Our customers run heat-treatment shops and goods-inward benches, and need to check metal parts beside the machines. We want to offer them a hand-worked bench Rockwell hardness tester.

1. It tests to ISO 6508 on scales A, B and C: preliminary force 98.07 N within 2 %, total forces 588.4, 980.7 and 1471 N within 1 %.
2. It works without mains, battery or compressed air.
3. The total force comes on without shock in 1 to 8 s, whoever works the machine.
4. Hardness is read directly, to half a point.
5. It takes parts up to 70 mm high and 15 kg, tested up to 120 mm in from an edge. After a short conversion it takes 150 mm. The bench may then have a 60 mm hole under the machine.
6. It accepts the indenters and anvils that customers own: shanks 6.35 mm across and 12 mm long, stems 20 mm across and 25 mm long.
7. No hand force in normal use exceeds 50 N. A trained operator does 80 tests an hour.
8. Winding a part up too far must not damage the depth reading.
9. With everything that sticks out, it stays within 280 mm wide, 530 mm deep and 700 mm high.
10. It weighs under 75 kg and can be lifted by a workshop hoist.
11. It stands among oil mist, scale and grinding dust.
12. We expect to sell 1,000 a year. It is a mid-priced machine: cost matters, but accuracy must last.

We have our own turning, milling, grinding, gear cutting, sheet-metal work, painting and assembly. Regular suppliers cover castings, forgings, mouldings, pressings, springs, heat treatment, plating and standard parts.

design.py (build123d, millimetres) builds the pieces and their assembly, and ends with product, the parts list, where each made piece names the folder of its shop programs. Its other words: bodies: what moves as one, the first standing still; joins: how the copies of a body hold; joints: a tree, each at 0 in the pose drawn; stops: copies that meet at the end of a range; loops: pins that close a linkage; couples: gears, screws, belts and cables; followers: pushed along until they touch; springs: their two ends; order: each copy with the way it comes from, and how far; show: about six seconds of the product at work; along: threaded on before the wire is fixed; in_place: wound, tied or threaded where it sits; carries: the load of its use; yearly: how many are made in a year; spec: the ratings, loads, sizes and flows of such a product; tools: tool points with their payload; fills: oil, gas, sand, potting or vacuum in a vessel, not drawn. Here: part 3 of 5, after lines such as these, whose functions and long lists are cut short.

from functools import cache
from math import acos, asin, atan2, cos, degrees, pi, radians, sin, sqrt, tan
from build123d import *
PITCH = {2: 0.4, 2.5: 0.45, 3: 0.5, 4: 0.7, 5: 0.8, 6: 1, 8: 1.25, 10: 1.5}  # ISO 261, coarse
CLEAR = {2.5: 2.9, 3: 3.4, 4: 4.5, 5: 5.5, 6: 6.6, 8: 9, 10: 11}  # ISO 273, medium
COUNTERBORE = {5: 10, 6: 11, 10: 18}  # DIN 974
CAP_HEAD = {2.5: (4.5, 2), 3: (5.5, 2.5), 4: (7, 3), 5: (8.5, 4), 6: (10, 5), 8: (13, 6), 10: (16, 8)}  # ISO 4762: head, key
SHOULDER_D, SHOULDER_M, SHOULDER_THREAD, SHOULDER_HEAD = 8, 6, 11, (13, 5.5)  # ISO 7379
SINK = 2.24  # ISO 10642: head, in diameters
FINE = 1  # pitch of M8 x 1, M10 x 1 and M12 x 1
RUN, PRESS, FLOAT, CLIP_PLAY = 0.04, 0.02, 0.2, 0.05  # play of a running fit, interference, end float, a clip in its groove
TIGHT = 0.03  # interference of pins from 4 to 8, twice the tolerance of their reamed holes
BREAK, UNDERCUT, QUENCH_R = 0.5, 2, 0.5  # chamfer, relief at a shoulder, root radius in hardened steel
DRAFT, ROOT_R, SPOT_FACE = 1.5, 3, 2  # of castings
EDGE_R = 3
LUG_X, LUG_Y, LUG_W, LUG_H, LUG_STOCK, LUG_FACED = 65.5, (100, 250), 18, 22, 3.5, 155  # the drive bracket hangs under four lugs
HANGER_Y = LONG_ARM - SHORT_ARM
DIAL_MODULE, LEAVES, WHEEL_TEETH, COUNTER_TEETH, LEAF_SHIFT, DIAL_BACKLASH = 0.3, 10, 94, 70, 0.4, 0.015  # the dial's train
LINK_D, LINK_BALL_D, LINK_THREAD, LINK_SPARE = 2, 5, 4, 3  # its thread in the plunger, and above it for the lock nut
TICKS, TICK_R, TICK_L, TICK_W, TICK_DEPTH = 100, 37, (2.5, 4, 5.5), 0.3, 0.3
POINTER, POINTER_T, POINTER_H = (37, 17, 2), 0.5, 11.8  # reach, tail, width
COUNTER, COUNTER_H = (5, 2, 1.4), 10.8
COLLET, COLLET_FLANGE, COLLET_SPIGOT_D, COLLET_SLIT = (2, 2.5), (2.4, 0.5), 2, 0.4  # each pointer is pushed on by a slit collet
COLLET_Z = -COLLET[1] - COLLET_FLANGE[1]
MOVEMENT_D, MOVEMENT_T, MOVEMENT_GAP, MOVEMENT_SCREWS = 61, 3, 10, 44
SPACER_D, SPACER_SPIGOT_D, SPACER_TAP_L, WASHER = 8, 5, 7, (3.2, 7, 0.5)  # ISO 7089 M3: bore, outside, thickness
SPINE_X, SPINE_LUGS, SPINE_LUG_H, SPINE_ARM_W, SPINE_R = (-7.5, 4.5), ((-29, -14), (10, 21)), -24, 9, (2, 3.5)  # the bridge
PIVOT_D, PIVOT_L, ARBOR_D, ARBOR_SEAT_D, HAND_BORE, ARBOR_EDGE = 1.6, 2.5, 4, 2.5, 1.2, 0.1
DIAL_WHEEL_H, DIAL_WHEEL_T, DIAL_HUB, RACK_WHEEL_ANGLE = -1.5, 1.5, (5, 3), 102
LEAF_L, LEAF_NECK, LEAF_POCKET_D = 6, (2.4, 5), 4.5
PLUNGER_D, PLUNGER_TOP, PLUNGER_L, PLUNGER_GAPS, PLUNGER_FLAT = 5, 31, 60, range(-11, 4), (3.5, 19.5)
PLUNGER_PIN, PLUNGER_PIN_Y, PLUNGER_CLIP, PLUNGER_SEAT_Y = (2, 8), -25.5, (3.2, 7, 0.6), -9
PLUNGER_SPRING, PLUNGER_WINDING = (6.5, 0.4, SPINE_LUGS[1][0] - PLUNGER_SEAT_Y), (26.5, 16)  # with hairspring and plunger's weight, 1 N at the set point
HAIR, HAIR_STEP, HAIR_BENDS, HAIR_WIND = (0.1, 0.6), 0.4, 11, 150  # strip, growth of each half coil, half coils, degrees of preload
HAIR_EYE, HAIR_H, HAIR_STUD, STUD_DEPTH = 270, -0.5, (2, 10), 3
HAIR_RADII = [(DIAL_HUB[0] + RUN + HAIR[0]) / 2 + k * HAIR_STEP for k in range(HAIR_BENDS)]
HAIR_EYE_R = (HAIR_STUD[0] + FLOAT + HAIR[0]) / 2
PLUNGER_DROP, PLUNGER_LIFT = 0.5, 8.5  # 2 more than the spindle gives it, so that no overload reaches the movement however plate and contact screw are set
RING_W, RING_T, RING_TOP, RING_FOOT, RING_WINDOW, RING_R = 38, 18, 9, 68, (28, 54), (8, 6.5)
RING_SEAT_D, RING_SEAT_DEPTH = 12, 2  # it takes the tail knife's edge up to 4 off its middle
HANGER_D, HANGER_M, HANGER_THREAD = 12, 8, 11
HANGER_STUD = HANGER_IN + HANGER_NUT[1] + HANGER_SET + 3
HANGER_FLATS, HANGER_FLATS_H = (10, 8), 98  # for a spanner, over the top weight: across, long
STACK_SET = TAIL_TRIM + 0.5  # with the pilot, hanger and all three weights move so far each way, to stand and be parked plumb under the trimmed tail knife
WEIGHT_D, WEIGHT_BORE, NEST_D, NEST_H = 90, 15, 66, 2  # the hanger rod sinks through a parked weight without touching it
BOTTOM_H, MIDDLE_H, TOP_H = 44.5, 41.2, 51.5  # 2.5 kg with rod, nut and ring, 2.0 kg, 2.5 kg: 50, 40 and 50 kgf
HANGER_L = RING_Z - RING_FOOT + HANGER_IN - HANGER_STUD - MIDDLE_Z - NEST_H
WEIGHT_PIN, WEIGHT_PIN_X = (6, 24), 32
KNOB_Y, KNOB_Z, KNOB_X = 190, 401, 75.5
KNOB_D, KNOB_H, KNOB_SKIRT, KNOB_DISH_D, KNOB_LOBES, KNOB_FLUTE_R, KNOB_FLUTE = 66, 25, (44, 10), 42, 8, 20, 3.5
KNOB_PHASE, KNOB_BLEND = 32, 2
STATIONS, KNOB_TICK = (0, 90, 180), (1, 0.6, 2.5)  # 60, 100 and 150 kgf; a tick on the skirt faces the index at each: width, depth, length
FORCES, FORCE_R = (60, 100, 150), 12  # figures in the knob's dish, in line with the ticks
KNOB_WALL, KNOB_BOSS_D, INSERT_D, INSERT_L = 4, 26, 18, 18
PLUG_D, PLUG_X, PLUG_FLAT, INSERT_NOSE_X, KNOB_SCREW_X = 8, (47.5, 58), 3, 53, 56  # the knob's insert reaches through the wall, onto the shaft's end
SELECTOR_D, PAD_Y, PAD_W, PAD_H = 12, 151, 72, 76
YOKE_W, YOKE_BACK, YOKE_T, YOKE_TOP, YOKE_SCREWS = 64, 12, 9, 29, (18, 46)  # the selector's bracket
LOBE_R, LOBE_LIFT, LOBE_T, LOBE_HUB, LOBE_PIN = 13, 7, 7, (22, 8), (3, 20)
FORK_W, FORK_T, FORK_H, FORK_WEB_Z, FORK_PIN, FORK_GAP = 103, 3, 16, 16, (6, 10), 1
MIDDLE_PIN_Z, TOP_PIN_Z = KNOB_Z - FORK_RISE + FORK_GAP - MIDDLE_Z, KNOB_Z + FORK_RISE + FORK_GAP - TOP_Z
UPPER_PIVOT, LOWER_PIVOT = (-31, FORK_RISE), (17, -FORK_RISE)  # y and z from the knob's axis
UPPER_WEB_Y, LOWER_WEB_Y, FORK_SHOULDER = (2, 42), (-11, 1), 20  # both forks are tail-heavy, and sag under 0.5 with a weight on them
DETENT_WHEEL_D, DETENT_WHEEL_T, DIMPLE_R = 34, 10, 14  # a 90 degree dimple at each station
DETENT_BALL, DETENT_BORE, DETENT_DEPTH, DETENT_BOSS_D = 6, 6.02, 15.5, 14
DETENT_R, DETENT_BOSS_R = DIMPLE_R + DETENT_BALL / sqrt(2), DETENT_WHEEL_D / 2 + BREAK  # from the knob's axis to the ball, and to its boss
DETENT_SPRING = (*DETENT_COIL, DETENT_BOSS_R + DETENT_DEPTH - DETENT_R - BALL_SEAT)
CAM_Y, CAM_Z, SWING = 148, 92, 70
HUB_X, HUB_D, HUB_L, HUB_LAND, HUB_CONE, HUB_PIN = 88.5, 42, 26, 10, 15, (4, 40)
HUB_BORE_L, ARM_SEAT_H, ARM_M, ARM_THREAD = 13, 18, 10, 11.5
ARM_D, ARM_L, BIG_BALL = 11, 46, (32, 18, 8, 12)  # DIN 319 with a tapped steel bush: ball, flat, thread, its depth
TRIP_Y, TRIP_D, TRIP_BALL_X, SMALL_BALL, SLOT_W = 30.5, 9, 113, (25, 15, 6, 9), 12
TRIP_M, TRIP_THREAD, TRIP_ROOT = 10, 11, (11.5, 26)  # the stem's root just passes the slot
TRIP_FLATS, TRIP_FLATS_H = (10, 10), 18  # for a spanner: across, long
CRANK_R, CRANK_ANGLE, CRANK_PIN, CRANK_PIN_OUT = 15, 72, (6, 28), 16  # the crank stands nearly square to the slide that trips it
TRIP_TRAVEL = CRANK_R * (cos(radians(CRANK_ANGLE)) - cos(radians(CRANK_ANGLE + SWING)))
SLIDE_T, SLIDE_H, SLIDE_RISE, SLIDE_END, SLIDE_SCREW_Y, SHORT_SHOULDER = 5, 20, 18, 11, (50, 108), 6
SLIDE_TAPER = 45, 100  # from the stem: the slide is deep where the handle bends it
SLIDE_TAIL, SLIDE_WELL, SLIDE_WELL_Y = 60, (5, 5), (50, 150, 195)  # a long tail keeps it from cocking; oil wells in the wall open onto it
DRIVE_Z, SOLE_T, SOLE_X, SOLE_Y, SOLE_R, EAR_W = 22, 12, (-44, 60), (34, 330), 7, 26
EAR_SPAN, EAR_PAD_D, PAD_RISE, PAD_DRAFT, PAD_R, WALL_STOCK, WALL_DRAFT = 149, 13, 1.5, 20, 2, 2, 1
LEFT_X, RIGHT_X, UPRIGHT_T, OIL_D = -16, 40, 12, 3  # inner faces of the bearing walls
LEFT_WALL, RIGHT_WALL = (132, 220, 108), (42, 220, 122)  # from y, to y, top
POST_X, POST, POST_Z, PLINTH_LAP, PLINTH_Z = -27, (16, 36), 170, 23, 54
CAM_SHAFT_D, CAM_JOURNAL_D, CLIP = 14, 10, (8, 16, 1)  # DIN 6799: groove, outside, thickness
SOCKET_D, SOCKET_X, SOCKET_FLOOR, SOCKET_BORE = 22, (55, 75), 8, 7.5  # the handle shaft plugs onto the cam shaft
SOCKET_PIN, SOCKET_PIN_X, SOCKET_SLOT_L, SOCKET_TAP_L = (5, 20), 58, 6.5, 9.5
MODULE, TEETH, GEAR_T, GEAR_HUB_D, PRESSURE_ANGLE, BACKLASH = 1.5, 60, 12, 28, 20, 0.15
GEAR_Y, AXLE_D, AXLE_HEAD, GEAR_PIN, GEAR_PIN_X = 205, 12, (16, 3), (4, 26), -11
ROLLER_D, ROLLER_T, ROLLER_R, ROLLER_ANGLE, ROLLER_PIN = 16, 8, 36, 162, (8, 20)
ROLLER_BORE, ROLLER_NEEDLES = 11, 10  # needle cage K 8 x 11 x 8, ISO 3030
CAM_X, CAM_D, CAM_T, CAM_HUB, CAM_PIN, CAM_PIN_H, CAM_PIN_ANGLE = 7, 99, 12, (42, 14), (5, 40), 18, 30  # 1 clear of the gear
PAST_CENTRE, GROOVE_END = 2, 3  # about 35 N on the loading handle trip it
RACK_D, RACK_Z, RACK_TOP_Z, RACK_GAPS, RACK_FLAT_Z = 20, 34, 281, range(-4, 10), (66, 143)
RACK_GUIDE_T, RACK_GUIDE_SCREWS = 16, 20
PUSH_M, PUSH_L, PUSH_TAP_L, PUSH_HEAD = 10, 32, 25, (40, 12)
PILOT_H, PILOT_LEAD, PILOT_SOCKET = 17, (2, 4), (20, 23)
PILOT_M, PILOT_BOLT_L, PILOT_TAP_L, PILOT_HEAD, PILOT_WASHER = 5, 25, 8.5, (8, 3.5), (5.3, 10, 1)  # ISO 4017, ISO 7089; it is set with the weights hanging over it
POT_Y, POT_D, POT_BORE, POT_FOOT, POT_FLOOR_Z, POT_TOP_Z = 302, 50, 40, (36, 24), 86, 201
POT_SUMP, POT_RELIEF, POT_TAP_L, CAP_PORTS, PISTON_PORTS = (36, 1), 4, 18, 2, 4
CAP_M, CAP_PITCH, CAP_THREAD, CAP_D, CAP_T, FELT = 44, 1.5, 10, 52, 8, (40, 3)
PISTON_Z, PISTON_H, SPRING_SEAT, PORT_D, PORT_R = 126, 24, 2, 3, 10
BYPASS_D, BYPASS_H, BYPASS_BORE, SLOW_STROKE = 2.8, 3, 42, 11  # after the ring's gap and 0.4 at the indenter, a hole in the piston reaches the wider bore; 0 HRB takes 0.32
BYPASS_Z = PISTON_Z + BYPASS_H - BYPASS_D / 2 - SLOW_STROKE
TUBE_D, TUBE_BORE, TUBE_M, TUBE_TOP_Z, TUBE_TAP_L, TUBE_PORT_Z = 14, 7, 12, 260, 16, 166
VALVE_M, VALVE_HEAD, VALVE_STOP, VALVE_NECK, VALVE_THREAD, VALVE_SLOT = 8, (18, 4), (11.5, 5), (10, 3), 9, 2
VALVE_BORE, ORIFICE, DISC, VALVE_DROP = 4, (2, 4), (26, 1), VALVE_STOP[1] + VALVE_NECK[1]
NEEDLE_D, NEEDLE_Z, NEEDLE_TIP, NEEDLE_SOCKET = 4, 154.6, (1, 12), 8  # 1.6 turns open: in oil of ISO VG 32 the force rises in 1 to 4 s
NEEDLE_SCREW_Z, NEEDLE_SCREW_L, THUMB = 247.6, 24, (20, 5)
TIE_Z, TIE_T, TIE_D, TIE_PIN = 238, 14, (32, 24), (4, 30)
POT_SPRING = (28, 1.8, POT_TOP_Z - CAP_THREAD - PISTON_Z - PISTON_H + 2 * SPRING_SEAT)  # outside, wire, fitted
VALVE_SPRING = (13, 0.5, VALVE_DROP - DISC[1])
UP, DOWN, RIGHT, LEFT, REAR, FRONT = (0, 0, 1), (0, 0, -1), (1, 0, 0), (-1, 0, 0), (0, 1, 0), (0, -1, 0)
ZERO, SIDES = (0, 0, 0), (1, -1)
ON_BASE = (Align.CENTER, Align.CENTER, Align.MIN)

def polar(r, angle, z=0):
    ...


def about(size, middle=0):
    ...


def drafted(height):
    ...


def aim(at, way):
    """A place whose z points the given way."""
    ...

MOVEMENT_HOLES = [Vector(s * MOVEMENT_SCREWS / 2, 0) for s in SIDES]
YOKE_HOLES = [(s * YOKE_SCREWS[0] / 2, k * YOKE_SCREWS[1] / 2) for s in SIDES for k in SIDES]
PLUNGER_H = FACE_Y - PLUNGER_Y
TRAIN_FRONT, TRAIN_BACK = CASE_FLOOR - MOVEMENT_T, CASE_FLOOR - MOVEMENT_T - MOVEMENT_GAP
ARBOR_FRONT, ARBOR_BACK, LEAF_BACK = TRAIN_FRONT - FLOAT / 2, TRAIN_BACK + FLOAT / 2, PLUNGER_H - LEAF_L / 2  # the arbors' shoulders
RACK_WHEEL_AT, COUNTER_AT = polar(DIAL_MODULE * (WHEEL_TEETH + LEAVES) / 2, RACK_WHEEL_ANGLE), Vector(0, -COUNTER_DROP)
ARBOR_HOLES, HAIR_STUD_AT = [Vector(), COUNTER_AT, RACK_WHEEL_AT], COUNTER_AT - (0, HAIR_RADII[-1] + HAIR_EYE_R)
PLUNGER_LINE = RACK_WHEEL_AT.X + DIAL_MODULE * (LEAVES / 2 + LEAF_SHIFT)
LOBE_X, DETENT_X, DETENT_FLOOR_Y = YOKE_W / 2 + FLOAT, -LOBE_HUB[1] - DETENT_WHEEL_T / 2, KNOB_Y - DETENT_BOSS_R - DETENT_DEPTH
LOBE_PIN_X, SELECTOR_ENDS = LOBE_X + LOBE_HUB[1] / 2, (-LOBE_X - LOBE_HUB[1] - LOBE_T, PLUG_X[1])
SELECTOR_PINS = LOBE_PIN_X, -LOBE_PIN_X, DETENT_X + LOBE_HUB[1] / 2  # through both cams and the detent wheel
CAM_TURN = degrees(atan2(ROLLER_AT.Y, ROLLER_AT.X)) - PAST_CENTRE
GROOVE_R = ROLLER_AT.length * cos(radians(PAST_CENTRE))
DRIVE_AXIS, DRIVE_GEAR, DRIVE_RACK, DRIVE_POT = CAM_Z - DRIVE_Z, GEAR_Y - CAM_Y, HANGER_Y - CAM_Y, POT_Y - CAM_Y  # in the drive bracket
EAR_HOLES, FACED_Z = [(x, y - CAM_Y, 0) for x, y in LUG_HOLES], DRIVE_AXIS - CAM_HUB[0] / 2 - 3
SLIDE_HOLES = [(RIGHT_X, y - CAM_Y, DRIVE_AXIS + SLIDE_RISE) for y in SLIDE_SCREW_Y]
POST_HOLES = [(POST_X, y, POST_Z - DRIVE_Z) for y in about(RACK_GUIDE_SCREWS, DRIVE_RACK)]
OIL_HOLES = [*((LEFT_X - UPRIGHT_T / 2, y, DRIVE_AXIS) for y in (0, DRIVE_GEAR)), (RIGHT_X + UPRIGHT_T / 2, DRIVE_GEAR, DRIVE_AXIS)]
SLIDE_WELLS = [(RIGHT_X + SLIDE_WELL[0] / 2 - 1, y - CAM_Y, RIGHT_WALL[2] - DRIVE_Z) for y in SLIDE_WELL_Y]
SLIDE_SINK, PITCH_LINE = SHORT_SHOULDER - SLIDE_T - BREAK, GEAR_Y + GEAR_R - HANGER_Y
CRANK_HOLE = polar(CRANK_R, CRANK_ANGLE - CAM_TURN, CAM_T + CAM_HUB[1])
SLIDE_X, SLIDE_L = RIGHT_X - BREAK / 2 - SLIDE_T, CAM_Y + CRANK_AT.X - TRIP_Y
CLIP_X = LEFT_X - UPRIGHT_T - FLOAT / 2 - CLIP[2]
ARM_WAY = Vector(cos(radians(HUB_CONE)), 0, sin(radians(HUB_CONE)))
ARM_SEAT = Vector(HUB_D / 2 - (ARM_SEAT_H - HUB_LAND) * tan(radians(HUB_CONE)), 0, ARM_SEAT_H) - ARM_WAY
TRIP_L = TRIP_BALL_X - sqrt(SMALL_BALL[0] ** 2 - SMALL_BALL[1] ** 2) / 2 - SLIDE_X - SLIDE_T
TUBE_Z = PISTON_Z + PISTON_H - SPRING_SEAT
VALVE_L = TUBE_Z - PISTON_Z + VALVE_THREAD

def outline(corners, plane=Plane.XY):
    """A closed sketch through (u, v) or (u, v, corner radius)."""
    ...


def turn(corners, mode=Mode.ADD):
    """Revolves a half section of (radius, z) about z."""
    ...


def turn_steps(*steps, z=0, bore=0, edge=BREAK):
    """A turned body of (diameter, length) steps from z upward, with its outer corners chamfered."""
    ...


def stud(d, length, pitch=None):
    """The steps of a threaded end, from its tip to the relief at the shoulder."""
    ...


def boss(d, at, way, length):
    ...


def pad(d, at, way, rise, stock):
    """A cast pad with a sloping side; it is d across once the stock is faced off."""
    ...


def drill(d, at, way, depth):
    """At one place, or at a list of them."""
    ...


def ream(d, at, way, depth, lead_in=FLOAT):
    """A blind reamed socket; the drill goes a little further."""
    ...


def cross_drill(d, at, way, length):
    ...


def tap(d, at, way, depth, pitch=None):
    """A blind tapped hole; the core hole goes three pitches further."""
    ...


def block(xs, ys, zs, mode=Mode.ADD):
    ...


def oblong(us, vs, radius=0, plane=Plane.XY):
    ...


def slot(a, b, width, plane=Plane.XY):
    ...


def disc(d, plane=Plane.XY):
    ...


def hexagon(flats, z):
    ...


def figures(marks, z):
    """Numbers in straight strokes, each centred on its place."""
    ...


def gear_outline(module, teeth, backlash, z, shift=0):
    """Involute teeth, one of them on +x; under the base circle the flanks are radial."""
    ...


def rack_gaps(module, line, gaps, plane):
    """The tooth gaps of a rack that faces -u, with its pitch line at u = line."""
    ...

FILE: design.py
# ================================================================ dial movement
def make_movement_plate():
    with BuildPart() as plate:
        extrude(disc(MOVEMENT_D), amount=MOVEMENT_T)
        drill(SPACER_SPIGOT_D, MOVEMENT_HOLES, UP, MOVEMENT_T)
        drill(PIVOT_D, ARBOR_HOLES, UP, MOVEMENT_T)
    return plate.part


def make_movement_pillar():
    """Its spigots keep the pivot holes of plate and bridge in line."""
    spigot = SPACER_SPIGOT_D - RUN, MOVEMENT_T - FLOAT
    with BuildPart() as pillar:
        turn_steps(spigot, (SPACER_D, MOVEMENT_GAP), spigot, z=-spigot[1], bore=3 - PITCH[3], edge=FLOAT)
        drill(3, (0, 0, -spigot[1]), UP, SPACER_TAP_L)
        drill(3, (0, 0, MOVEMENT_GAP + spigot[1]), DOWN, SPACER_TAP_L)
    return pillar.part


def bridge_plan():
    with BuildSketch(Plane.XY.offset(TRAIN_BACK)) as plan:
        add(oblong(SPINE_X, (SPINE_LUGS[0][0], SPINE_LUGS[1][1]), SPINE_R[0]))
        SlotCenterToCenter(MOVEMENT_SCREWS, SPINE_ARM_W)
        fillet([v for v in plan.vertices() if abs(v.Y) < SPINE_ARM_W and abs(v.X) < SPINE_ARM_W], SPINE_R[1])
    return plan.sketch


def plunger_slot():
    """In the back of the lower lug. The plunger's pin runs in it: it keeps the rack square to its pinion, and stops the travel."""
    return slot((0, PLUNGER_PIN_Y - PLUNGER_DROP), (0, PLUNGER_PIN_Y + PLUNGER_LIFT), PLUNGER_PIN[0] + RUN, Plane.XY.offset(SPINE_LUG_H))


def make_movement_bridge():
    """Carries the rear pivots; two lugs guide the plunger, and the upper one houses the rack pinion."""
    front = Vector(0, 0, TRAIN_BACK)
    with BuildPart() as bridge:
        extrude(bridge_plan(), amount=-MOVEMENT_T)
        for ys in SPINE_LUGS:
            extrude(oblong(SPINE_X, ys, SPINE_R[0], Plane.XY.offset(SPINE_LUG_H)), amount=TRAIN_BACK - SPINE_LUG_H)
        extrude(plunger_slot(), amount=PLUNGER_H - SPINE_LUG_H, mode=Mode.SUBTRACT)
        cross_drill(PLUNGER_D, (0, 0, PLUNGER_H), REAR, MOVEMENT_D)
        drill(LEAF_POCKET_D, front + RACK_WHEEL_AT, DOWN, ARBOR_BACK - LEAF_BACK)
        drill(PIVOT_D, [front + at for at in ARBOR_HOLES], DOWN, TRAIN_BACK - SPINE_LUG_H)
        drill(SPACER_SPIGOT_D, [front + at for at in MOVEMENT_HOLES], DOWN, MOVEMENT_T)
        drill(HAIR_STUD[0] - PRESS, front + HAIR_STUD_AT, DOWN, STUD_DEPTH + 1)
    return bridge.part


def hand_seat(pointer_h):
    """The steps of a front pivot that goes on through the case, to a pointer's collet."""
    return (PIVOT_D - RUN, pointer_h + COLLET_Z - ARBOR_FRONT), (HAND_BORE + PRESS, COLLET[1] / 2)


def wheel_seat(start):
    """The steps of an arbor from that height on: a shank, and the seat of its wheel."""
    return (ARBOR_D, DIAL_WHEEL_H - start), (ARBOR_SEAT_D + PRESS, ARBOR_FRONT - DIAL_WHEEL_H)


def leaves(start, length):
    extrude(gear_outline(DIAL_MODULE, LEAVES, DIAL_BACKLASH, start, LEAF_SHIFT), amount=length, dir=UP)


def make_rack_pinion():
    """The plunger turns it; the neck lets the hob run out."""
    pivot, neck = (PIVOT_D - RUN, PIVOT_L), (LEAF_NECK[0], LEAF_L + LEAF_NECK[1])
    with BuildPart() as pinion:
        turn_steps(pivot, neck, *wheel_seat(LEAF_BACK + neck[1]), pivot, z=LEAF_BACK - PIVOT_L, edge=ARBOR_EDGE)
        leaves(LEAF_BACK, LEAF_L)
    return pinion.part


def make_centre_pinion():
    """Carries the pointer; the rack wheel drives it, and it drives the counter wheel."""
    length = ARBOR_FRONT - ARBOR_BACK
    with BuildPart() as pinion:
        turn_steps((PIVOT_D - RUN, PIVOT_L + length), *hand_seat(POINTER_H), z=ARBOR_BACK - PIVOT_L, edge=ARBOR_EDGE)
        leaves(ARBOR_BACK, length)
    return pinion.part


def make_counter_arbor():
    with BuildPart() as arbor:
        turn_steps((PIVOT_D - RUN, PIVOT_L), *wheel_seat(ARBOR_BACK), *hand_seat(COUNTER_H), z=ARBOR_BACK - PIVOT_L, edge=ARBOR_EDGE)
    return arbor.part


def dial_wheel(teeth):
    with BuildPart() as wheel:
        turn_steps(DIAL_HUB, edge=FLOAT)
        extrude(gear_outline(DIAL_MODULE, teeth, DIAL_BACKLASH, DIAL_HUB[1], -LEAF_SHIFT), amount=DIAL_WHEEL_T, dir=UP)
        drill(ARBOR_SEAT_D, (0, 0, 0), UP, DIAL_HUB[1] + DIAL_WHEEL_T)
    return wheel.part


def make_rack_wheel():
    return dial_wheel(WHEEL_TEETH)


def make_counter_wheel():
    return dial_wheel(COUNTER_TEETH)


def make_hairspring():
    """Soldered round the hub of the counter wheel and hooked on a stud, it keeps the whole train on one flank."""
    with BuildPart() as spring:
        with BuildLine() as spiral:
            for k, r in enumerate(HAIR_RADII):
                CenterArc((0, k % 2 * HAIR_STEP), r, 90 + k % 2 * 180, 180)
            CenterArc(HAIR_STUD_AT - COUNTER_AT, HAIR_EYE_R, 90, -HAIR_EYE)
        sweep(oblong(about(HAIR[0], HAIR_RADII[0]), about(HAIR[1]), 0, Plane.YZ), spiral.wire())
    return spring.part


def make_dial_plunger():
    """The rack; the connecting rod screws into its top."""
    root, rim, low = PLUNGER_CLIP[0] / 2, PLUNGER_CLIP[1] / 2, PLUNGER_SEAT_Y - PLUNGER_CLIP[2]
    with BuildPart() as plunger:
        turn_steps((PLUNGER_D - RUN, PLUNGER_L), z=PLUNGER_TOP - PLUNGER_L)
        turn([(root, low), (rim, low), (rim, PLUNGER_SEAT_Y + CLIP_PLAY), (root, PLUNGER_SEAT_Y + CLIP_PLAY)], Mode.SUBTRACT)
        block((-PLUNGER_D, PLUNGER_LINE - DIAL_MODULE), about(PLUNGER_D), PLUNGER_FLAT, Mode.SUBTRACT)
        gaps = rack_gaps(DIAL_MODULE, PLUNGER_LINE, PLUNGER_GAPS, Plane((0, 0, RACK_WHEEL_AT.Y), RIGHT, FRONT))
        extrude(gaps, amount=PLUNGER_D, both=True, mode=Mode.SUBTRACT)
        cross_drill(PLUNGER_PIN[0] - PRESS, (0, 0, PLUNGER_PIN_Y), REAR, PLUNGER_D)
        tap(LINK_D, (0, 0, PLUNGER_TOP), DOWN, LINK_THREAD + 2)
    return plunger.part


def make_plunger_spring():
    return coil(*PLUNGER_SPRING)


# ================================================================ hanger and weights
def ring_outlines():
    window = (-RING_SEAT_DEPTH - RING_WINDOW[1], -RING_SEAT_DEPTH)
    return oblong(about(RING_W), (-RING_FOOT, RING_TOP), RING_R[0], Plane.XZ), oblong(about(RING_WINDOW[0]), window, RING_R[1], Plane.XZ)


def make_hanger_ring():
    """A long loop round the lever's tail; a cross hole forms the seat for the tail knife."""
    outside, window = ring_outlines()
    with BuildPart() as ring:
        extrude(outside, amount=RING_T / 2, both=True)
        extrude(window, amount=RING_T, both=True, mode=Mode.SUBTRACT)
        cross_drill(RING_SEAT_D, (0, 0, -RING_SEAT_D / 2), RIGHT, RING_W)
        drill(HANGER_M, (0, 0, -RING_FOOT), UP, RING_FOOT / 2)
    return ring.part


def make_hanger_rod():
    """Tight in the bottom weight; its long upper thread sets the ring's height."""
    with BuildPart() as rod:
        turn_steps(*stud(HANGER_M, HANGER_THREAD), (HANGER_D, HANGER_L), *stud(HANGER_M, HANGER_STUD)[::-1], z=-HANGER_THREAD)
        for s in SIDES:
            block((s * HANGER_FLATS[0] / 2, s * HANGER_D), about(HANGER_D), about(HANGER_FLATS[1], HANGER_FLATS_H), Mode.SUBTRACT)
    return rod.part


def weight_blank(height):
    """A disc with a cone on top, which centres the next weight."""
    turn([(0, 0), (WEIGHT_D / 2, 0, 1), (WEIGHT_D / 2, height, 1), (NEST_D / 2 + NEST_H, height), (NEST_D / 2, height + NEST_H), (0, height + NEST_H)])


def make_bottom_weight():
    r, depth = PILOT_SOCKET[0] / 2, PILOT_SOCKET[1]
    with BuildPart() as weight:
        weight_blank(BOTTOM_H)
        turn([(0, 0), (r + 2, 0), (r, 2), (r, depth), (0, depth)], Mode.SUBTRACT)
        tap(HANGER_M, (0, 0, BOTTOM_H + NEST_H), DOWN, HANGER_THREAD + 2)
    return weight.part


def loose_weight(height, pin_z):
    with BuildPart() as weight:
        weight_blank(height)
        turn([(0, 0), (NEST_D / 2 + NEST_H + FLOAT, 0), (NEST_D / 2, NEST_H + FLOAT), (0, NEST_H + FLOAT)], Mode.SUBTRACT)
        drill(WEIGHT_BORE, (0, 0, 0), UP, height + NEST_H)
        for s in SIDES:
            ream(WEIGHT_PIN[0] - TIGHT, (s * WEIGHT_D / 2, 0, pin_z), (-s, 0, 0), WEIGHT_D / 2 - WEIGHT_PIN_X)
    return weight.part


def make_middle_weight():
    return loose_weight(MIDDLE_H, MIDDLE_PIN_Z)


def make_top_weight():
    return loose_weight(TOP_H, TOP_PIN_Z)


# ================================================================ force selector
def yoke_casting(stock=0):
    """A channel, drawn from its back; stock stands on the back, on the detent's boss and on the outside of both cheeks"""
    back, floor, gap, eye = PAD_Y - KNOB_Y - stock, PAD_Y - KNOB_Y + YOKE_BACK + SPOT_FACE, YOKE_W / 2 - YOKE_T, FORK_H / 2
    toe, low = LOWER_PIVOT[0] + eye + 1, LOWER_PIVOT[1] - eye
    cheek = [(back, low - drafted(toe - back)), (toe, low, eye - 1), (eye, YOKE_TOP, EDGE_R), (back, YOKE_TOP + drafted(eye - back))]
    half = [(YOKE_W / 2 + stock + (drafted(toe - back) if stock else 0), back, 0), (YOKE_W / 2 + stock, toe, 0), (gap, toe, 0), (gap - drafted(toe - floor), floor, ROOT_R)]
    with BuildPart() as casting:
        extrude(outline(cheek, Plane.YZ), amount=YOKE_W, both=True)
        extrude(outline(half + [(-x, y, r) for x, y, r in half[::-1]]), amount=YOKE_W, both=True, mode=Mode.INTERSECT)
        pad(DETENT_BOSS_D, (0, floor, 0), REAR, -floor - DETENT_BOSS_R, stock)
        fillet(casting.edges(Select.LAST).filter_by(GeomType.CIRCLE).sort_by(Axis.Y)[0], ROOT_R)
    return casting.part


def make_selector_bracket():
    seats = [(x, PAD_Y - KNOB_Y + YOKE_BACK, z) for x, z in YOKE_HOLES]
    with BuildPart() as bracket:
        add(yoke_casting())
        cross_drill(SELECTOR_D, (0, 0, 0), RIGHT, YOKE_W)
        cross_drill(SHOULDER_M, (0, *LOWER_PIVOT), RIGHT, YOKE_W)
        for s in SIDES:
            tap(SHOULDER_M, (s * YOKE_W / 2, *UPPER_PIVOT), (-s, 0, 0), SHOULDER_THREAD + 2)
        drill(CLEAR[6], seats, FRONT, YOKE_BACK)
        drill(COUNTERBORE[6], seats, REAR, YOKE_BACK)
        ream(DETENT_BORE, (0, -DETENT_BOSS_R, 0), FRONT, DETENT_DEPTH - 1)
    return bracket.part


def make_selector_shaft():
    left, right = SELECTOR_ENDS
    with BuildPart() as shaft:
        turn_steps((SELECTOR_D - RUN, PLUG_X[0] - left), (PLUG_D - RUN, right - PLUG_X[0]), z=left)
        block((PLUG_FLAT, PLUG_D), about(PLUG_D), (INSERT_NOSE_X, right), Mode.SUBTRACT)
        for x in SELECTOR_PINS:
            cross_drill(LOBE_PIN[0], (0, 0, x), RIGHT, SELECTOR_D)
    return shaft.part


def lobe():
    """A quarter turn high, the opposite quarter low"""
    with BuildSketch(Plane.XY.offset(LOBE_HUB[1])) as sketch:
        Circle(LOBE_LIFT)
        Rectangle(LOBE_R, LOBE_R, align=Align.MIN, mode=Mode.INTERSECT)
        offset(amount=LOBE_R)
    return sketch.sketch


def make_selector_cam():
    with BuildPart() as cam:
        extrude(lobe(), amount=LOBE_T)
        boss(LOBE_HUB[0], (0, 0, 0), UP, LOBE_HUB[1])
        drill(SELECTOR_D, (0, 0, 0), UP, LOBE_HUB[1] + LOBE_T)
        cross_drill(LOBE_PIN[0], (0, 0, LOBE_HUB[1] / 2), RIGHT, LOBE_HUB[0])
    return cam.part


def make_detent_wheel():
    (hub_d, hub_l), bore, rim = LOBE_HUB, SELECTOR_D / 2, DETENT_WHEEL_D / 2
    top = hub_l + DETENT_WHEEL_T
    with BuildPart() as wheel:
        turn([(bore, 0), (hub_d / 2, 0, BREAK), (hub_d / 2, hub_l, 2 * QUENCH_R), (rim, hub_l, BREAK), (rim, top, BREAK), (bore, top)])
        with Locations(*(aim(polar(-DIMPLE_R, -station, -DETENT_X), polar(-1, -station)) for station in STATIONS)):
            Cone(0, DETENT_BALL, DETENT_BALL, align=ON_BASE, mode=Mode.SUBTRACT)
        cross_drill(LOBE_PIN[0], (0, 0, hub_l / 2), RIGHT, hub_d)
    return wheel.part


def fork_arm(pivot):
    """The corners of an arm; the notch has a flat floor, so a parked weight stays centred on the hanger rod wherever the stack is set."""
    h, r = FORK_H / 2, WEIGHT_PIN[0] / 2
    nose, (front, rear) = min(-pivot[0], 0) - h, about(2 * STACK_SET + r, HANGER_Y - KNOB_Y - pivot[0])
    tip = rear + 2 * r
    return [(nose, -h, h - 1), (tip, -h, EDGE_R), (tip, 0, 1), (rear + r, 0, 0), (rear, -r, 1.5), (front, -r, 1.5), (front - r - h, h, EDGE_R), (nose, h, h - 1)]


def fork(pivot, web_y, side):
    """Two hooked arms and the web between them, bent from one blank; the origin is on the pivots. Web and cam pin are on that side of z and x."""
    outer, inner, web = FORK_W / 2, FORK_W / 2 - FORK_T, side * (FORK_WEB_Z + FORK_T)
    half = [(inner, side * FORK_WEB_Z, FORK_T), (inner, -side * FORK_H, 0), (outer, -side * FORK_H, 0), (outer, web, 2 * FORK_T)]
    with BuildPart() as part:
        extrude(outline(fork_arm(pivot), Plane.YZ), amount=outer, both=True)
        block(about(FORK_W), web_y, (0, web))
        extrude(outline(half + [(-x, z, r) for x, z, r in half[::-1]], Plane.XZ), amount=HANGER_Y, both=True, mode=Mode.INTERSECT)
        cross_drill(SHOULDER_D, (0, 0, 0), RIGHT, FORK_W)
        drill(FORK_PIN[0] - TIGHT, (0, -pivot[0], 0), (side, 0, 0), outer)
    return part.part


def make_upper_fork():
    return fork(UPPER_PIVOT, UPPER_WEB_Y, 1)


def make_lower_fork():
    return fork(LOWER_PIVOT, LOWER_WEB_Y, -1)


def knob_moulding():
    """Phenolic, moulded over a brass insert; the mould parts at the back of the lobes."""
    (skirt_d, skirt_h), rim, dish, draft = KNOB_SKIRT, KNOB_D / 2, KNOB_DISH_D / 2, tan(radians(2))
    lobes, depth = KNOB_H - skirt_h, KNOB_H - KNOB_WALL - 2
    with BuildPart() as knob:
        turn([(0, 0), (skirt_d / 2 - skirt_h * draft, 0), (skirt_d / 2, skirt_h), (rim, skirt_h), (rim - lobes * draft, KNOB_H - 2, EDGE_R),
              (dish + 1, KNOB_H, 2), (dish - 1, KNOB_H - 1.5, 2), (0, KNOB_H - 1.5)])
        with Locations((0, 0, skirt_h)), PolarLocations(rim - KNOB_FLUTE + KNOB_FLUTE_R, KNOB_LOBES, KNOB_PHASE):
            Cone(KNOB_FLUTE_R, KNOB_FLUTE_R + lobes * draft, lobes, align=ON_BASE, mode=Mode.SUBTRACT)
        fillet([e for e in knob.edges(Select.NEW) if e.center().Z > skirt_h + 1], KNOB_BLEND)
        with Locations(*(Rot(0, 0, -station) * Pos(-skirt_d / 2, 0) for station in STATIONS)):
            Box(2 * (KNOB_TICK[1] + skirt_h * draft), KNOB_TICK[0], KNOB_TICK[2], align=ON_BASE, mode=Mode.SUBTRACT)
        inner, outer = KNOB_BOSS_D / 2, skirt_d / 2 - KNOB_WALL
        turn([(inner, 0), (outer, 0), (outer - depth * draft, depth, 1), (inner + depth * draft, depth, 1)], Mode.SUBTRACT)
        marks = [(Rot(0, 0, -station) * Pos(-FORCE_R, 0), force) for station, force in zip(STATIONS, FORCES)]
        extrude(figures(marks, KNOB_H - 1.5), amount=TICK_DEPTH, dir=DOWN, mode=Mode.SUBTRACT)
    return knob.part


def make_selector_knob():
    with BuildPart() as knob:
        add(knob_moulding())
        drill(INSERT_D, (0, 0, 0), UP, INSERT_L)
    return knob.part


def make_knob_insert():
    """Knurled where the knob is moulded over it; its slim nose passes between the forks"""
    mouth, floor = (x - KNOB_X for x in PLUG_X)
    with BuildPart() as insert:
        turn_steps((SELECTOR_D, INSERT_NOSE_X - PLUG_X[0]), (INSERT_D, KNOB_X + INSERT_L - INSERT_NOSE_X), z=mouth, edge=0)
        ream(PLUG_D, (0, 0, mouth), UP, floor - mouth + 1)
        drill(4, (0, 0, KNOB_SCREW_X - KNOB_X), RIGHT, INSERT_D)
    return insert.part

# ================================================================ loading drive
def drive_casting(stock=0):
    """A sole with two bearing walls, a post and a plinth; stock stands under the sole and on pads and post. The origin is under the cam shaft"""
    deck, plinth = SOLE_T - PAD_RISE, PLINTH_Z - DRIVE_Z - PAD_RISE
    walls = [((LEFT_X - UPRIGHT_T - WALL_STOCK, LEFT_X + WALL_STOCK), *LEFT_WALL), ((RIGHT_X - WALL_STOCK, RIGHT_X + UPRIGHT_T), *RIGHT_WALL),
             (about(POST[0], POST_X), *about(POST[1], HANGER_Y), POST_Z)]
    plates = [(SOLE_X, LUG_Y), ((RIGHT_X - UPRIGHT_T, SOLE_X[1]), (SOLE_Y[0], CAM_Y)), (about(-2 * SOLE_X[0]), (CAM_Y, SOLE_Y[1])),
              *((about(EAR_SPAN), about(EAR_W, y)) for y in LUG_Y)]
    window = oblong((0, RIGHT_X - SOLE_R - 1), about(CAM_HUB[0]))  # the cam's pin is driven out through it
    with BuildPart() as casting:
        with BuildSketch(Plane.XY.offset(-stock)) as plan:
            with Locations((0, -CAM_Y)):
                add([oblong(*plate) for plate in plates])
            add(window, mode=Mode.SUBTRACT)
            fillet(plan.vertices(), SOLE_R)
        extrude(amount=stock + deck, taper=DRAFT)
        extrude(oblong((POST_X, PLINTH_LAP), (DRIVE_RACK - PLINTH_LAP, DRIVE_POT + PLINTH_LAP), SOLE_R, Plane.XY.offset(deck)), amount=plinth - deck, taper=DRAFT)
        fillet(casting.edges(Select.LAST).filter_by(Plane.XY), ROOT_R)
        for xs, front, rear, top in walls:
            lean = (top - DRIVE_Z) * tan(radians(WALL_DRAFT))
            foot = oblong((xs[0] - lean, xs[1] + lean), (front - CAM_Y - lean, rear - CAM_Y + lean), EDGE_R + lean)
            extrude(foot, amount=top - DRIVE_Z + (stock if top == POST_Z else 0), taper=WALL_DRAFT)
            fillet(casting.edges(Select.NEW), ROOT_R)
        for d, at in (*((EAR_PAD_D, (x, y, deck)) for x, y, _ in EAR_HOLES), (POT_FOOT[0], (0, DRIVE_POT, plinth))):
            pad(d, at, UP, PAD_RISE, stock)
            fillet(casting.edges(Select.LAST).filter_by(GeomType.CIRCLE).sort_by(Axis.Z)[0], PAD_R)
    return casting.part


def crank_slot():
    """Its ends stop the crank pin"""
    with BuildSketch(Plane((0, 0, DRIVE_AXIS), REAR, RIGHT)) as sketch:
        with BuildLine() as way:
            CenterArc((0, 0), CRANK_R, CRANK_ANGLE, SWING)
        SlotArc(way.line.edge(), CRANK_PIN[0] + FLOAT / 2)
    return sketch.sketch


def make_drive_bracket():
    """Grey iron; the walls are faced round their bearings and along the slide"""
    faced = (SOLE_Y[0] - CAM_Y, RIGHT_WALL[1] - CAM_Y + 5), (FACED_Z, RIGHT_WALL[2])
    with BuildPart() as bracket:
        add(drive_casting())
        # the milled sole's edges are broken
        with BuildPart(mode=Mode.INTERSECT) as sole:
            extrude(bracket.faces().sort_by(Axis.Z)[0], amount=POST_Z, dir=UP)
            chamfer(sole.faces().sort_by(Axis.Z)[0].edges(), BREAK)
        block((LEFT_X, RIGHT_X), *faced, Mode.SUBTRACT)
        block((SOLE_X[0], LEFT_X - UPRIGHT_T), *faced, Mode.SUBTRACT)
        for y, left, right in ((0, CAM_JOURNAL_D, CAM_SHAFT_D), (DRIVE_GEAR, AXLE_D, AXLE_D)):
            drill(left, (0, y, DRIVE_AXIS), LEFT, LUG_X)
            drill(right, (0, y, DRIVE_AXIS), RIGHT, LUG_X)
        drill(OIL_D, OIL_HOLES, UP, DRIVE_AXIS)
        drill(SLIDE_WELL[0], SLIDE_WELLS, DOWN, SLIDE_WELL[1])
        drill(SHOULDER_M, SLIDE_HOLES, RIGHT, 2 * UPRIGHT_T)
        drill(SHOULDER_D, SLIDE_HOLES, RIGHT, SLIDE_SINK)
        extrude(crank_slot(), amount=LUG_X, mode=Mode.SUBTRACT)
        drill(RACK_D, (0, DRIVE_RACK, 0), UP, PLINTH_Z)
        drill(CLEAR[10], (0, DRIVE_POT, 0), UP, PLINTH_Z)
        drill(COUNTERBORE[10], (0, DRIVE_POT, 0), UP, SOLE_T)
        chamfer([bracket.edges().sort_by_distance((0, y, 0))[0] for y in (DRIVE_RACK, DRIVE_POT)], BREAK)
        tap(6, POST_HOLES, DOWN, 12)
        drill(CLEAR[8], EAR_HOLES, UP, SOLE_T)
    return bracket.part


def make_rack_guide():
    left, half = POST_X - POST[0] / 2, POST[1] / 2
    with BuildPart() as guide:
        extrude(outline([(left, -half, EDGE_R), (half, -half, 12), (half, half, 12), (left, half, EDGE_R)]), amount=RACK_GUIDE_T)
        drill(RACK_D, (0, 0, 0), UP, RACK_GUIDE_T)
        for y in about(RACK_GUIDE_SCREWS):
            drill(CLEAR[6], (POST_X, y, 0), UP, RACK_GUIDE_T)
    return guide.part


def make_cam_shaft():
    """It ends inside the frame's wall, so the drive is built and tried on the bench"""
    groove, shoulder, tail = CLIP[2] + CLIP_PLAY, LEFT_X + FLOAT / 2, 3
    with BuildPart() as shaft:
        turn_steps((CAM_JOURNAL_D - RUN, shoulder - CLIP_X + tail), (CAM_SHAFT_D - RUN, SOCKET_X[1] - shoulder), z=CLIP_X - tail)
        turn([(CLIP[0] / 2, CLIP_X), (CLIP[1] / 2, CLIP_X), (CLIP[1] / 2, CLIP_X + groove), (CLIP[0] / 2, CLIP_X + groove)], Mode.SUBTRACT)
        cross_drill(CAM_PIN[0], (0, 0, CAM_X + CAM_PIN_H), polar(1, CAM_PIN_ANGLE), CAM_SHAFT_D)
        cross_drill(SOCKET_PIN[0] - TIGHT, (0, 0, SOCKET_PIN_X), REAR, CAM_SHAFT_D)
        tap(4, (0, 0, SOCKET_X[1]), DOWN, SOCKET_TAP_L)
    return shaft.part


def socket_slot():
    return slot((0, -SOCKET_D / 2), (0, SOCKET_D / 2), SOCKET_PIN[0] + RUN, Plane.XY.offset(SOCKET_X[0]))


def make_handle_shaft():
    """Its slotted socket takes the cam shaft's cross pin, and a screw down its middle draws it home"""
    mouth, floor = SOCKET_X
    with BuildPart() as shaft:
        turn_steps((SOCKET_D, HUB_X - mouth), (CAM_SHAFT_D - RUN, HUB_BORE_L - 1), z=mouth, bore=CLEAR[4])
        turn([(0, mouth), (CAM_SHAFT_D / 2 + BREAK, mouth), (CAM_SHAFT_D / 2, mouth + BREAK), (CAM_SHAFT_D / 2, floor), (0, floor)], Mode.SUBTRACT)
        drill(SOCKET_BORE, (0, 0, floor + SOCKET_FLOOR), UP, HUB_L)
        extrude(socket_slot(), amount=SOCKET_SLOT_L, mode=Mode.SUBTRACT)
        cross_drill(HUB_PIN[0], (0, 0, HUB_X + HUB_LAND / 2), polar(1, 90 - SWING / 2), CAM_SHAFT_D)
    return shaft.part


def cam_groove():
    return slot((GROOVE_R, -CAM_D / 2), (GROOVE_R, GROOVE_END), ROLLER_D)


def make_loading_cam():
    """A disc with a chordal groove for the gear's roller. Unloaded, it stands just past dead centre, so the weights hold it on its stop"""
    with BuildPart() as cam:
        turn_steps((CAM_D, CAM_T), CAM_HUB, bore=CAM_SHAFT_D)
        extrude(cam_groove(), amount=ROLLER_T, mode=Mode.SUBTRACT)
        cross_drill(CAM_PIN[0], (0, 0, CAM_PIN_H), polar(1, CAM_PIN_ANGLE - CAM_TURN), CAM_HUB[0])
        ream(CRANK_PIN[0] - TIGHT, CRANK_HOLE, DOWN, CRANK_PIN[1] - CRANK_PIN_OUT)
    return cam.part


def make_loading_gear():
    with BuildPart() as gear:
        extrude(gear_outline(MODULE, TEETH, BACKLASH, -GEAR_T / 2), amount=GEAR_T, dir=UP)
        turn_steps((GEAR_HUB_D, -LEFT_X), z=LEFT_X + FLOAT / 2)
        cross_drill(AXLE_D, (0, 0, 0), UP, -2 * LEFT_X)
        cross_drill(GEAR_PIN[0], (0, 0, GEAR_PIN_X), REAR, GEAR_HUB_D)
        cross_drill(ROLLER_PIN[0] - TIGHT, polar(ROLLER_R, ROLLER_ANGLE), UP, GEAR_T)
    return gear.part


def make_gear_shaft():
    shoulder = LEFT_X - UPRIGHT_T - FLOAT / 2
    with BuildPart() as shaft:
        turn_steps(AXLE_HEAD, (AXLE_D - RUN, RIGHT_X + UPRIGHT_T - shoulder), z=shoulder - AXLE_HEAD[1])
        cross_drill(GEAR_PIN[0], (0, 0, GEAR_PIN_X), REAR, AXLE_D)
    return shaft.part


def make_cam_roller():
    with BuildPart() as roller:
        turn_steps((ROLLER_D - 2 * RUN, ROLLER_T), bore=ROLLER_BORE, edge=0.3)
    return roller.part


def make_needle_cage():
    needle = (ROLLER_BORE - ROLLER_PIN[0]) / 2
    with BuildPart() as cage:
        turn_steps((ROLLER_BORE - BREAK, ROLLER_T - FLOAT), bore=ROLLER_PIN[0] + BREAK, edge=0)
        with Locations((0, 0, (ROLLER_T - FLOAT) / 2)), PolarLocations((ROLLER_BORE - needle) / 2, ROLLER_NEEDLES):
            Cylinder(needle / 2, ROLLER_T - 2)
    return cage.part


def make_rack_shaft():
    """The origin is level with the gear's axis"""
    with BuildPart() as rack:
        turn_steps((RACK_D - RUN, RACK_TOP_Z - RACK_Z), z=RACK_Z - CAM_Z, edge=1)
        block(about(RACK_D), (-RACK_D, PITCH_LINE - MODULE), [z - CAM_Z for z in RACK_FLAT_Z], Mode.SUBTRACT)
        extrude(rack_gaps(MODULE, PITCH_LINE, RACK_GAPS, Plane.YZ), amount=RACK_D, both=True, mode=Mode.SUBTRACT)
        cross_drill(TIE_PIN[0], (0, 0, TIE_Z + TIE_T / 2 - CAM_Z), RIGHT, RACK_D)
        tap(PUSH_M, (0, 0, RACK_TOP_Z - CAM_Z), DOWN, PUSH_TAP_L)
    return rack.part


def make_push_rod():
    """Its head lifts the weights"""
    with BuildPart() as rod:
        turn_steps(*stud(PUSH_M, PUSH_L), PUSH_HEAD, z=-PUSH_L - PUSH_HEAD[1])
        tap(PILOT_M, (0, 0, 0), DOWN, PILOT_TAP_L)
    return rod.part


def pilot_slot():
    return slot((0, -STACK_SET), (0, STACK_SET), CLEAR[PILOT_M])


def make_weight_pilot():
    """Clamped plumb under the tail knife, it centres the lifted weights, and is clear of them when they hang on a loaded lever"""
    r, (lead, length) = PILOT_SOCKET[0] / 2 - FLOAT, PILOT_LEAD
    with BuildPart() as pilot:
        turn([(0, 0), (r - BREAK, 0), (r, BREAK), (r, PILOT_H - length), (r - lead, PILOT_H), (0, PILOT_H)])
        extrude(pilot_slot(), amount=PILOT_H, mode=Mode.SUBTRACT)
    return pilot.part


def slide_blank():
    low, high = about(SLIDE_H, SLIDE_RISE)
    with BuildPart() as blank:
        extrude(outline([(-SLIDE_END, -SLIDE_END, 8), (SLIDE_TAPER[0], -SLIDE_END, 8), (SLIDE_TAPER[1], low, 8), (SLIDE_L + SLIDE_TAIL, low, 2),
                         (SLIDE_L + SLIDE_TAIL, high, 8), (-SLIDE_END, high, 8)]), amount=SLIDE_T)
    return blank.part


def slide_slots():
    """Two ways for the shoulder screws, and the yoke for the crank pin."""
    ways = [slot((y - TRIP_Y - FLOAT, SLIDE_RISE), (y - TRIP_Y + TRIP_TRAVEL + FLOAT, SLIDE_RISE), SHOULDER_D + FLOAT / 2) for y in SLIDE_SCREW_Y]
    return *ways, slot((SLIDE_L, 0), (SLIDE_L, CRANK_R + 1), CRANK_PIN[0] + FLOAT / 2)


def make_trip_slide():
    """Joins the loading handle, at the origin, to the cam's crank pin"""
    with BuildPart() as slide:
        add(slide_blank())
        for opening in slide_slots():
            extrude(opening, amount=SLIDE_T, mode=Mode.SUBTRACT)
        drill(TRIP_M, (0, 0, 0), UP, SLIDE_T)
    return slide.part


def make_loading_stem():
    m, depth = SMALL_BALL[2:]
    with BuildPart() as stem:
        turn_steps(*stud(TRIP_M, TRIP_THREAD, FINE), TRIP_ROOT, (TRIP_D, TRIP_L - TRIP_ROOT[1]), *stud(m, depth - 1)[::-1], z=-TRIP_THREAD)
        for s in SIDES:
            block((s * TRIP_FLATS[0] / 2, s * TRIP_ROOT[0]), about(TRIP_ROOT[0]), about(TRIP_FLATS[1], TRIP_FLATS_H), Mode.SUBTRACT)
    return stem.part


def make_handle_hub():
    with BuildPart() as hub:
        turn([(0, 0), (HUB_D / 2, 0, BREAK), (HUB_D / 2, HUB_LAND), (HUB_D / 2 - (HUB_L - HUB_LAND) * tan(radians(HUB_CONE)), HUB_L, BREAK), (0, HUB_L)])
        ream(CAM_SHAFT_D, (0, 0, 0), UP, HUB_BORE_L)
        cross_drill(HUB_PIN[0], (0, 0, HUB_LAND / 2), RIGHT, HUB_D)
        drill(ARM_D + FLOAT, ARM_SEAT, ARM_WAY, ARM_D)
        tap(ARM_M, ARM_SEAT, -ARM_WAY, ARM_THREAD + 2, FINE)
    return hub.part


def make_unloading_stem():
    m, depth = BIG_BALL[2:]
    with BuildPart() as stem:
        turn_steps(*stud(ARM_M, ARM_THREAD, FINE), (ARM_D, ARM_L), *stud(m, depth - 1)[::-1], z=-ARM_THREAD)
    return stem.part


# ================================================================ dashpot
def make_dashpot_cylinder():
    """The bore is wider at its foot, for the piston's bypass and the hone, and is relieved under the cap's thread."""
    top, floor, r = POT_TOP_Z - PLINTH_Z, POT_FLOOR_Z - PLINTH_Z, POT_BORE / 2
    run_out, relief, wide, edge = top - CAP_THREAD, CAP_M / 2 + FLOAT, BYPASS_BORE / 2, BYPASS_Z - PLINTH_Z
    with BuildPart() as cylinder:
        turn_steps(POT_FOOT, (POT_D, top - POT_FOOT[1]))
        turn([(0, floor), (wide, floor), (wide, edge), (r, edge), (r, run_out - POT_RELIEF - 2), (relief, run_out - POT_RELIEF),
              (relief, run_out), (CAP_M / 2, run_out), (CAP_M / 2, top), (0, top)], Mode.SUBTRACT)
        drill(POT_SUMP[0], (0, 0, floor), DOWN, POT_SUMP[1])
        tap(10, (0, 0, 0), UP, POT_TAP_L)
    return cylinder.part


def make_dashpot_cap():
    """Guides the rod; oil is poured through two holes under the felt."""
    with BuildPart() as cap:
        turn_steps(*stud(CAP_M, CAP_THREAD, CAP_PITCH), (CAP_D, CAP_T), z=-CAP_THREAD, bore=TUBE_D + FLOAT)
        drill(FELT[0], (0, 0, CAP_T), DOWN, FELT[1])
        drill(POT_SPRING[0] + 1, (0, 0, -CAP_THREAD), UP, SPRING_SEAT)
        with PolarLocations(PORT_R, CAP_PORTS):
            Hole(PORT_D / 2)
    return cap.part


def make_felt_pad():
    with BuildPart() as pad:
        turn_steps((FELT[0] + FLOAT, FELT[1]), bore=TUBE_D, edge=0)
    return pad.part


def make_dashpot_piston():
    """The bore covers its bypass hole while the force goes on; then the hole opens, and the idle rest of the stroke is quick."""
    with BuildPart() as piston:
        land, groove = (POT_BORE - RUN, (PISTON_H - 4) / 3), (POT_BORE - 2, 2)
        turn_steps(land, groove, land, groove, land, bore=VALVE_M + FLOAT, edge=0.3)
        drill(POT_SPRING[0] + 1, (0, 0, PISTON_H), DOWN, SPRING_SEAT)
        with PolarLocations(PORT_R, PISTON_PORTS):
            Hole(PORT_D / 2)
        drill(BYPASS_D, (PORT_R, 0, BYPASS_H), RIGHT, POT_BORE / 2)
    return piston.part


def make_piston_rod():
    """A tube: oil passes the needle inside it and leaves by the cross hole."""
    top = TUBE_TOP_Z - TUBE_Z
    with BuildPart() as rod:
        turn_steps((TUBE_D, TIE_Z - TUBE_Z), (TUBE_M, TUBE_TOP_Z - TIE_Z), bore=TUBE_BORE, edge=0.3)
        drill(VALVE_M, (0, 0, 0), UP, VALVE_THREAD + 2)
        drill(VALVE_M, (0, 0, top), DOWN, TUBE_TAP_L)
        cross_drill(PORT_D, (0, 0, TUBE_PORT_Z - TUBE_Z), REAR, TUBE_D)
    return rod.part


def make_valve_screw():
    """Holds the piston on its rod, guides the one-way disc, and ends in the needle's seat."""
    foot = -VALVE_DROP - VALVE_HEAD[1]
    with BuildPart() as screw:
        turn_steps(VALVE_HEAD, VALVE_STOP, VALVE_NECK, (VALVE_M, VALVE_L), z=foot, bore=ORIFICE[0], edge=0.2)
        drill(VALVE_BORE, (0, 0, foot), UP, VALVE_L - foot - ORIFICE[1])
        block(about(VALVE_HEAD[0]), about(VALVE_SLOT), (foot, foot + VALVE_SLOT), Mode.SUBTRACT)
    return screw.part


def make_valve_disc():
    with BuildPart() as valve:
        turn_steps(DISC, bore=VALVE_NECK[0] + FLOAT, edge=0)
    return valve.part


def make_oil_needle():
    length, r = NEEDLE_SCREW_Z + NEEDLE_SOCKET - NEEDLE_Z, (NEEDLE_D + TIGHT) / 2
    with BuildPart() as needle:
        turn([(0, 0), (NEEDLE_TIP[0] / 2, 0), (r, NEEDLE_TIP[1]), (r, length, BREAK), (0, length)])
    return needle.part


def make_needle_screw():
    with BuildPart() as screw:
        turn_steps(*stud(VALVE_M, NEEDLE_SCREW_L, FINE), THUMB)
        ream(NEEDLE_D, (0, 0, 0), UP, NEEDLE_SOCKET)
    return screw.part


def make_dashpot_arm():
    reach, (big, small) = POT_Y - HANGER_Y, TIE_D
    with BuildPart() as arm:
        boss(big, (0, 0, 0), UP, TIE_T)
        extrude(slot((0, 0), (0, reach), small), amount=TIE_T)
        fillet([e for e in arm.edges().filter_by(Axis.Z) if 1 < e.center().Y < reach / 2], 8)
        drill(RACK_D, (0, 0, 0), UP, TIE_T)
        drill(TUBE_M + FLOAT, (0, reach, 0), UP, TIE_T)
        cross_drill(TIE_PIN[0], (0, 0, TIE_T / 2), RIGHT, big)
    return arm.part


def coil(outside, wire, fitted):
    with BuildPart() as spring:
        turn_steps((outside, fitted), bore=outside - 2 * wire, edge=0)
    return spring.part


def make_dashpot_spring():
    return coil(*POT_SPRING)


def make_valve_spring():
    return coil(*VALVE_SPRING)


def make_detent_spring():
    return coil(*DETENT_SPRING)


# ================================================================ standard parts
@cache
def make_cap_screw(d, length):  # ISO 4762
    head, key = CAP_HEAD[d]
    with BuildPart() as screw:
        turn([(0, -length), (0.4 * d, -length), (d / 2, 0.1 * d - length), (d / 2, 0), (head / 2, 0), (head / 2, d, 0.1 * d), (0, d)])
        extrude(hexagon(key, d), amount=-0.55 * d, mode=Mode.SUBTRACT)
    return screw.part


@cache
def make_countersunk_screw(d, length):  # ISO 10642
    with BuildPart() as screw:
        turn([(0, -length), (0.4 * d, -length), (d / 2, 0.1 * d - length), (d / 2, -0.62 * d), (SINK * d / 2, 0), (0, 0)])
        extrude(hexagon({3: 2, 4: 2.5, 6: 4}[d], 0), amount=-0.44 * d, mode=Mode.SUBTRACT)
    return screw.part


@cache
def make_pan_screw(d, length):  # ISO 7045
    with BuildPart() as screw:
        turn([(0, -length), (0.4 * d, -length), (d / 2, 0.1 * d - length), (d / 2, 0), (d, 0), (d, 0.78 * d, 0.45 * d), (0, 0.78 * d)])
        with Locations((0, 0, 0.35 * d)), PolarLocations(0, 2, angular_range=180):
            Box(d, 0.2 * d, d, align=ON_BASE, mode=Mode.SUBTRACT)
    return screw.part


@cache
def make_set_screw(d, length, dog=0):  # ISO 4026; with a dog, ISO 4028
    with BuildPart() as screw:
        turn_steps(*([(dog, d / 2), (d, length - d / 2)] if dog else [(d, length)]), z=-length, edge=0.2 if dog else BREAK)
        extrude(hexagon(d / 2, 0), amount=-0.4 * length, mode=Mode.SUBTRACT)
    return screw.part


@cache
def make_shoulder_screw(shoulder):  # ISO 7379
    with BuildPart() as screw:
        turn_steps((SHOULDER_M, SHOULDER_THREAD), (SHOULDER_D - RUN, shoulder), SHOULDER_HEAD, z=-SHOULDER_THREAD, edge=0.2)
        extrude(hexagon(SHOULDER_D / 2, shoulder + SHOULDER_HEAD[1]), amount=-3.3, mode=Mode.SUBTRACT)
    return screw.part


def hexagon_body(flats, height, bore=0):
    corner = 0.08 * flats
    extrude(hexagon(flats, 0), amount=height)
    turn([(bore / 2, 0), (flats / 2 - 0.1, 0), (flats / 2 + corner, corner), (flats / 2 + corner, height - corner), (flats / 2 - 0.1, height), (bore / 2, height)], Mode.INTERSECT)
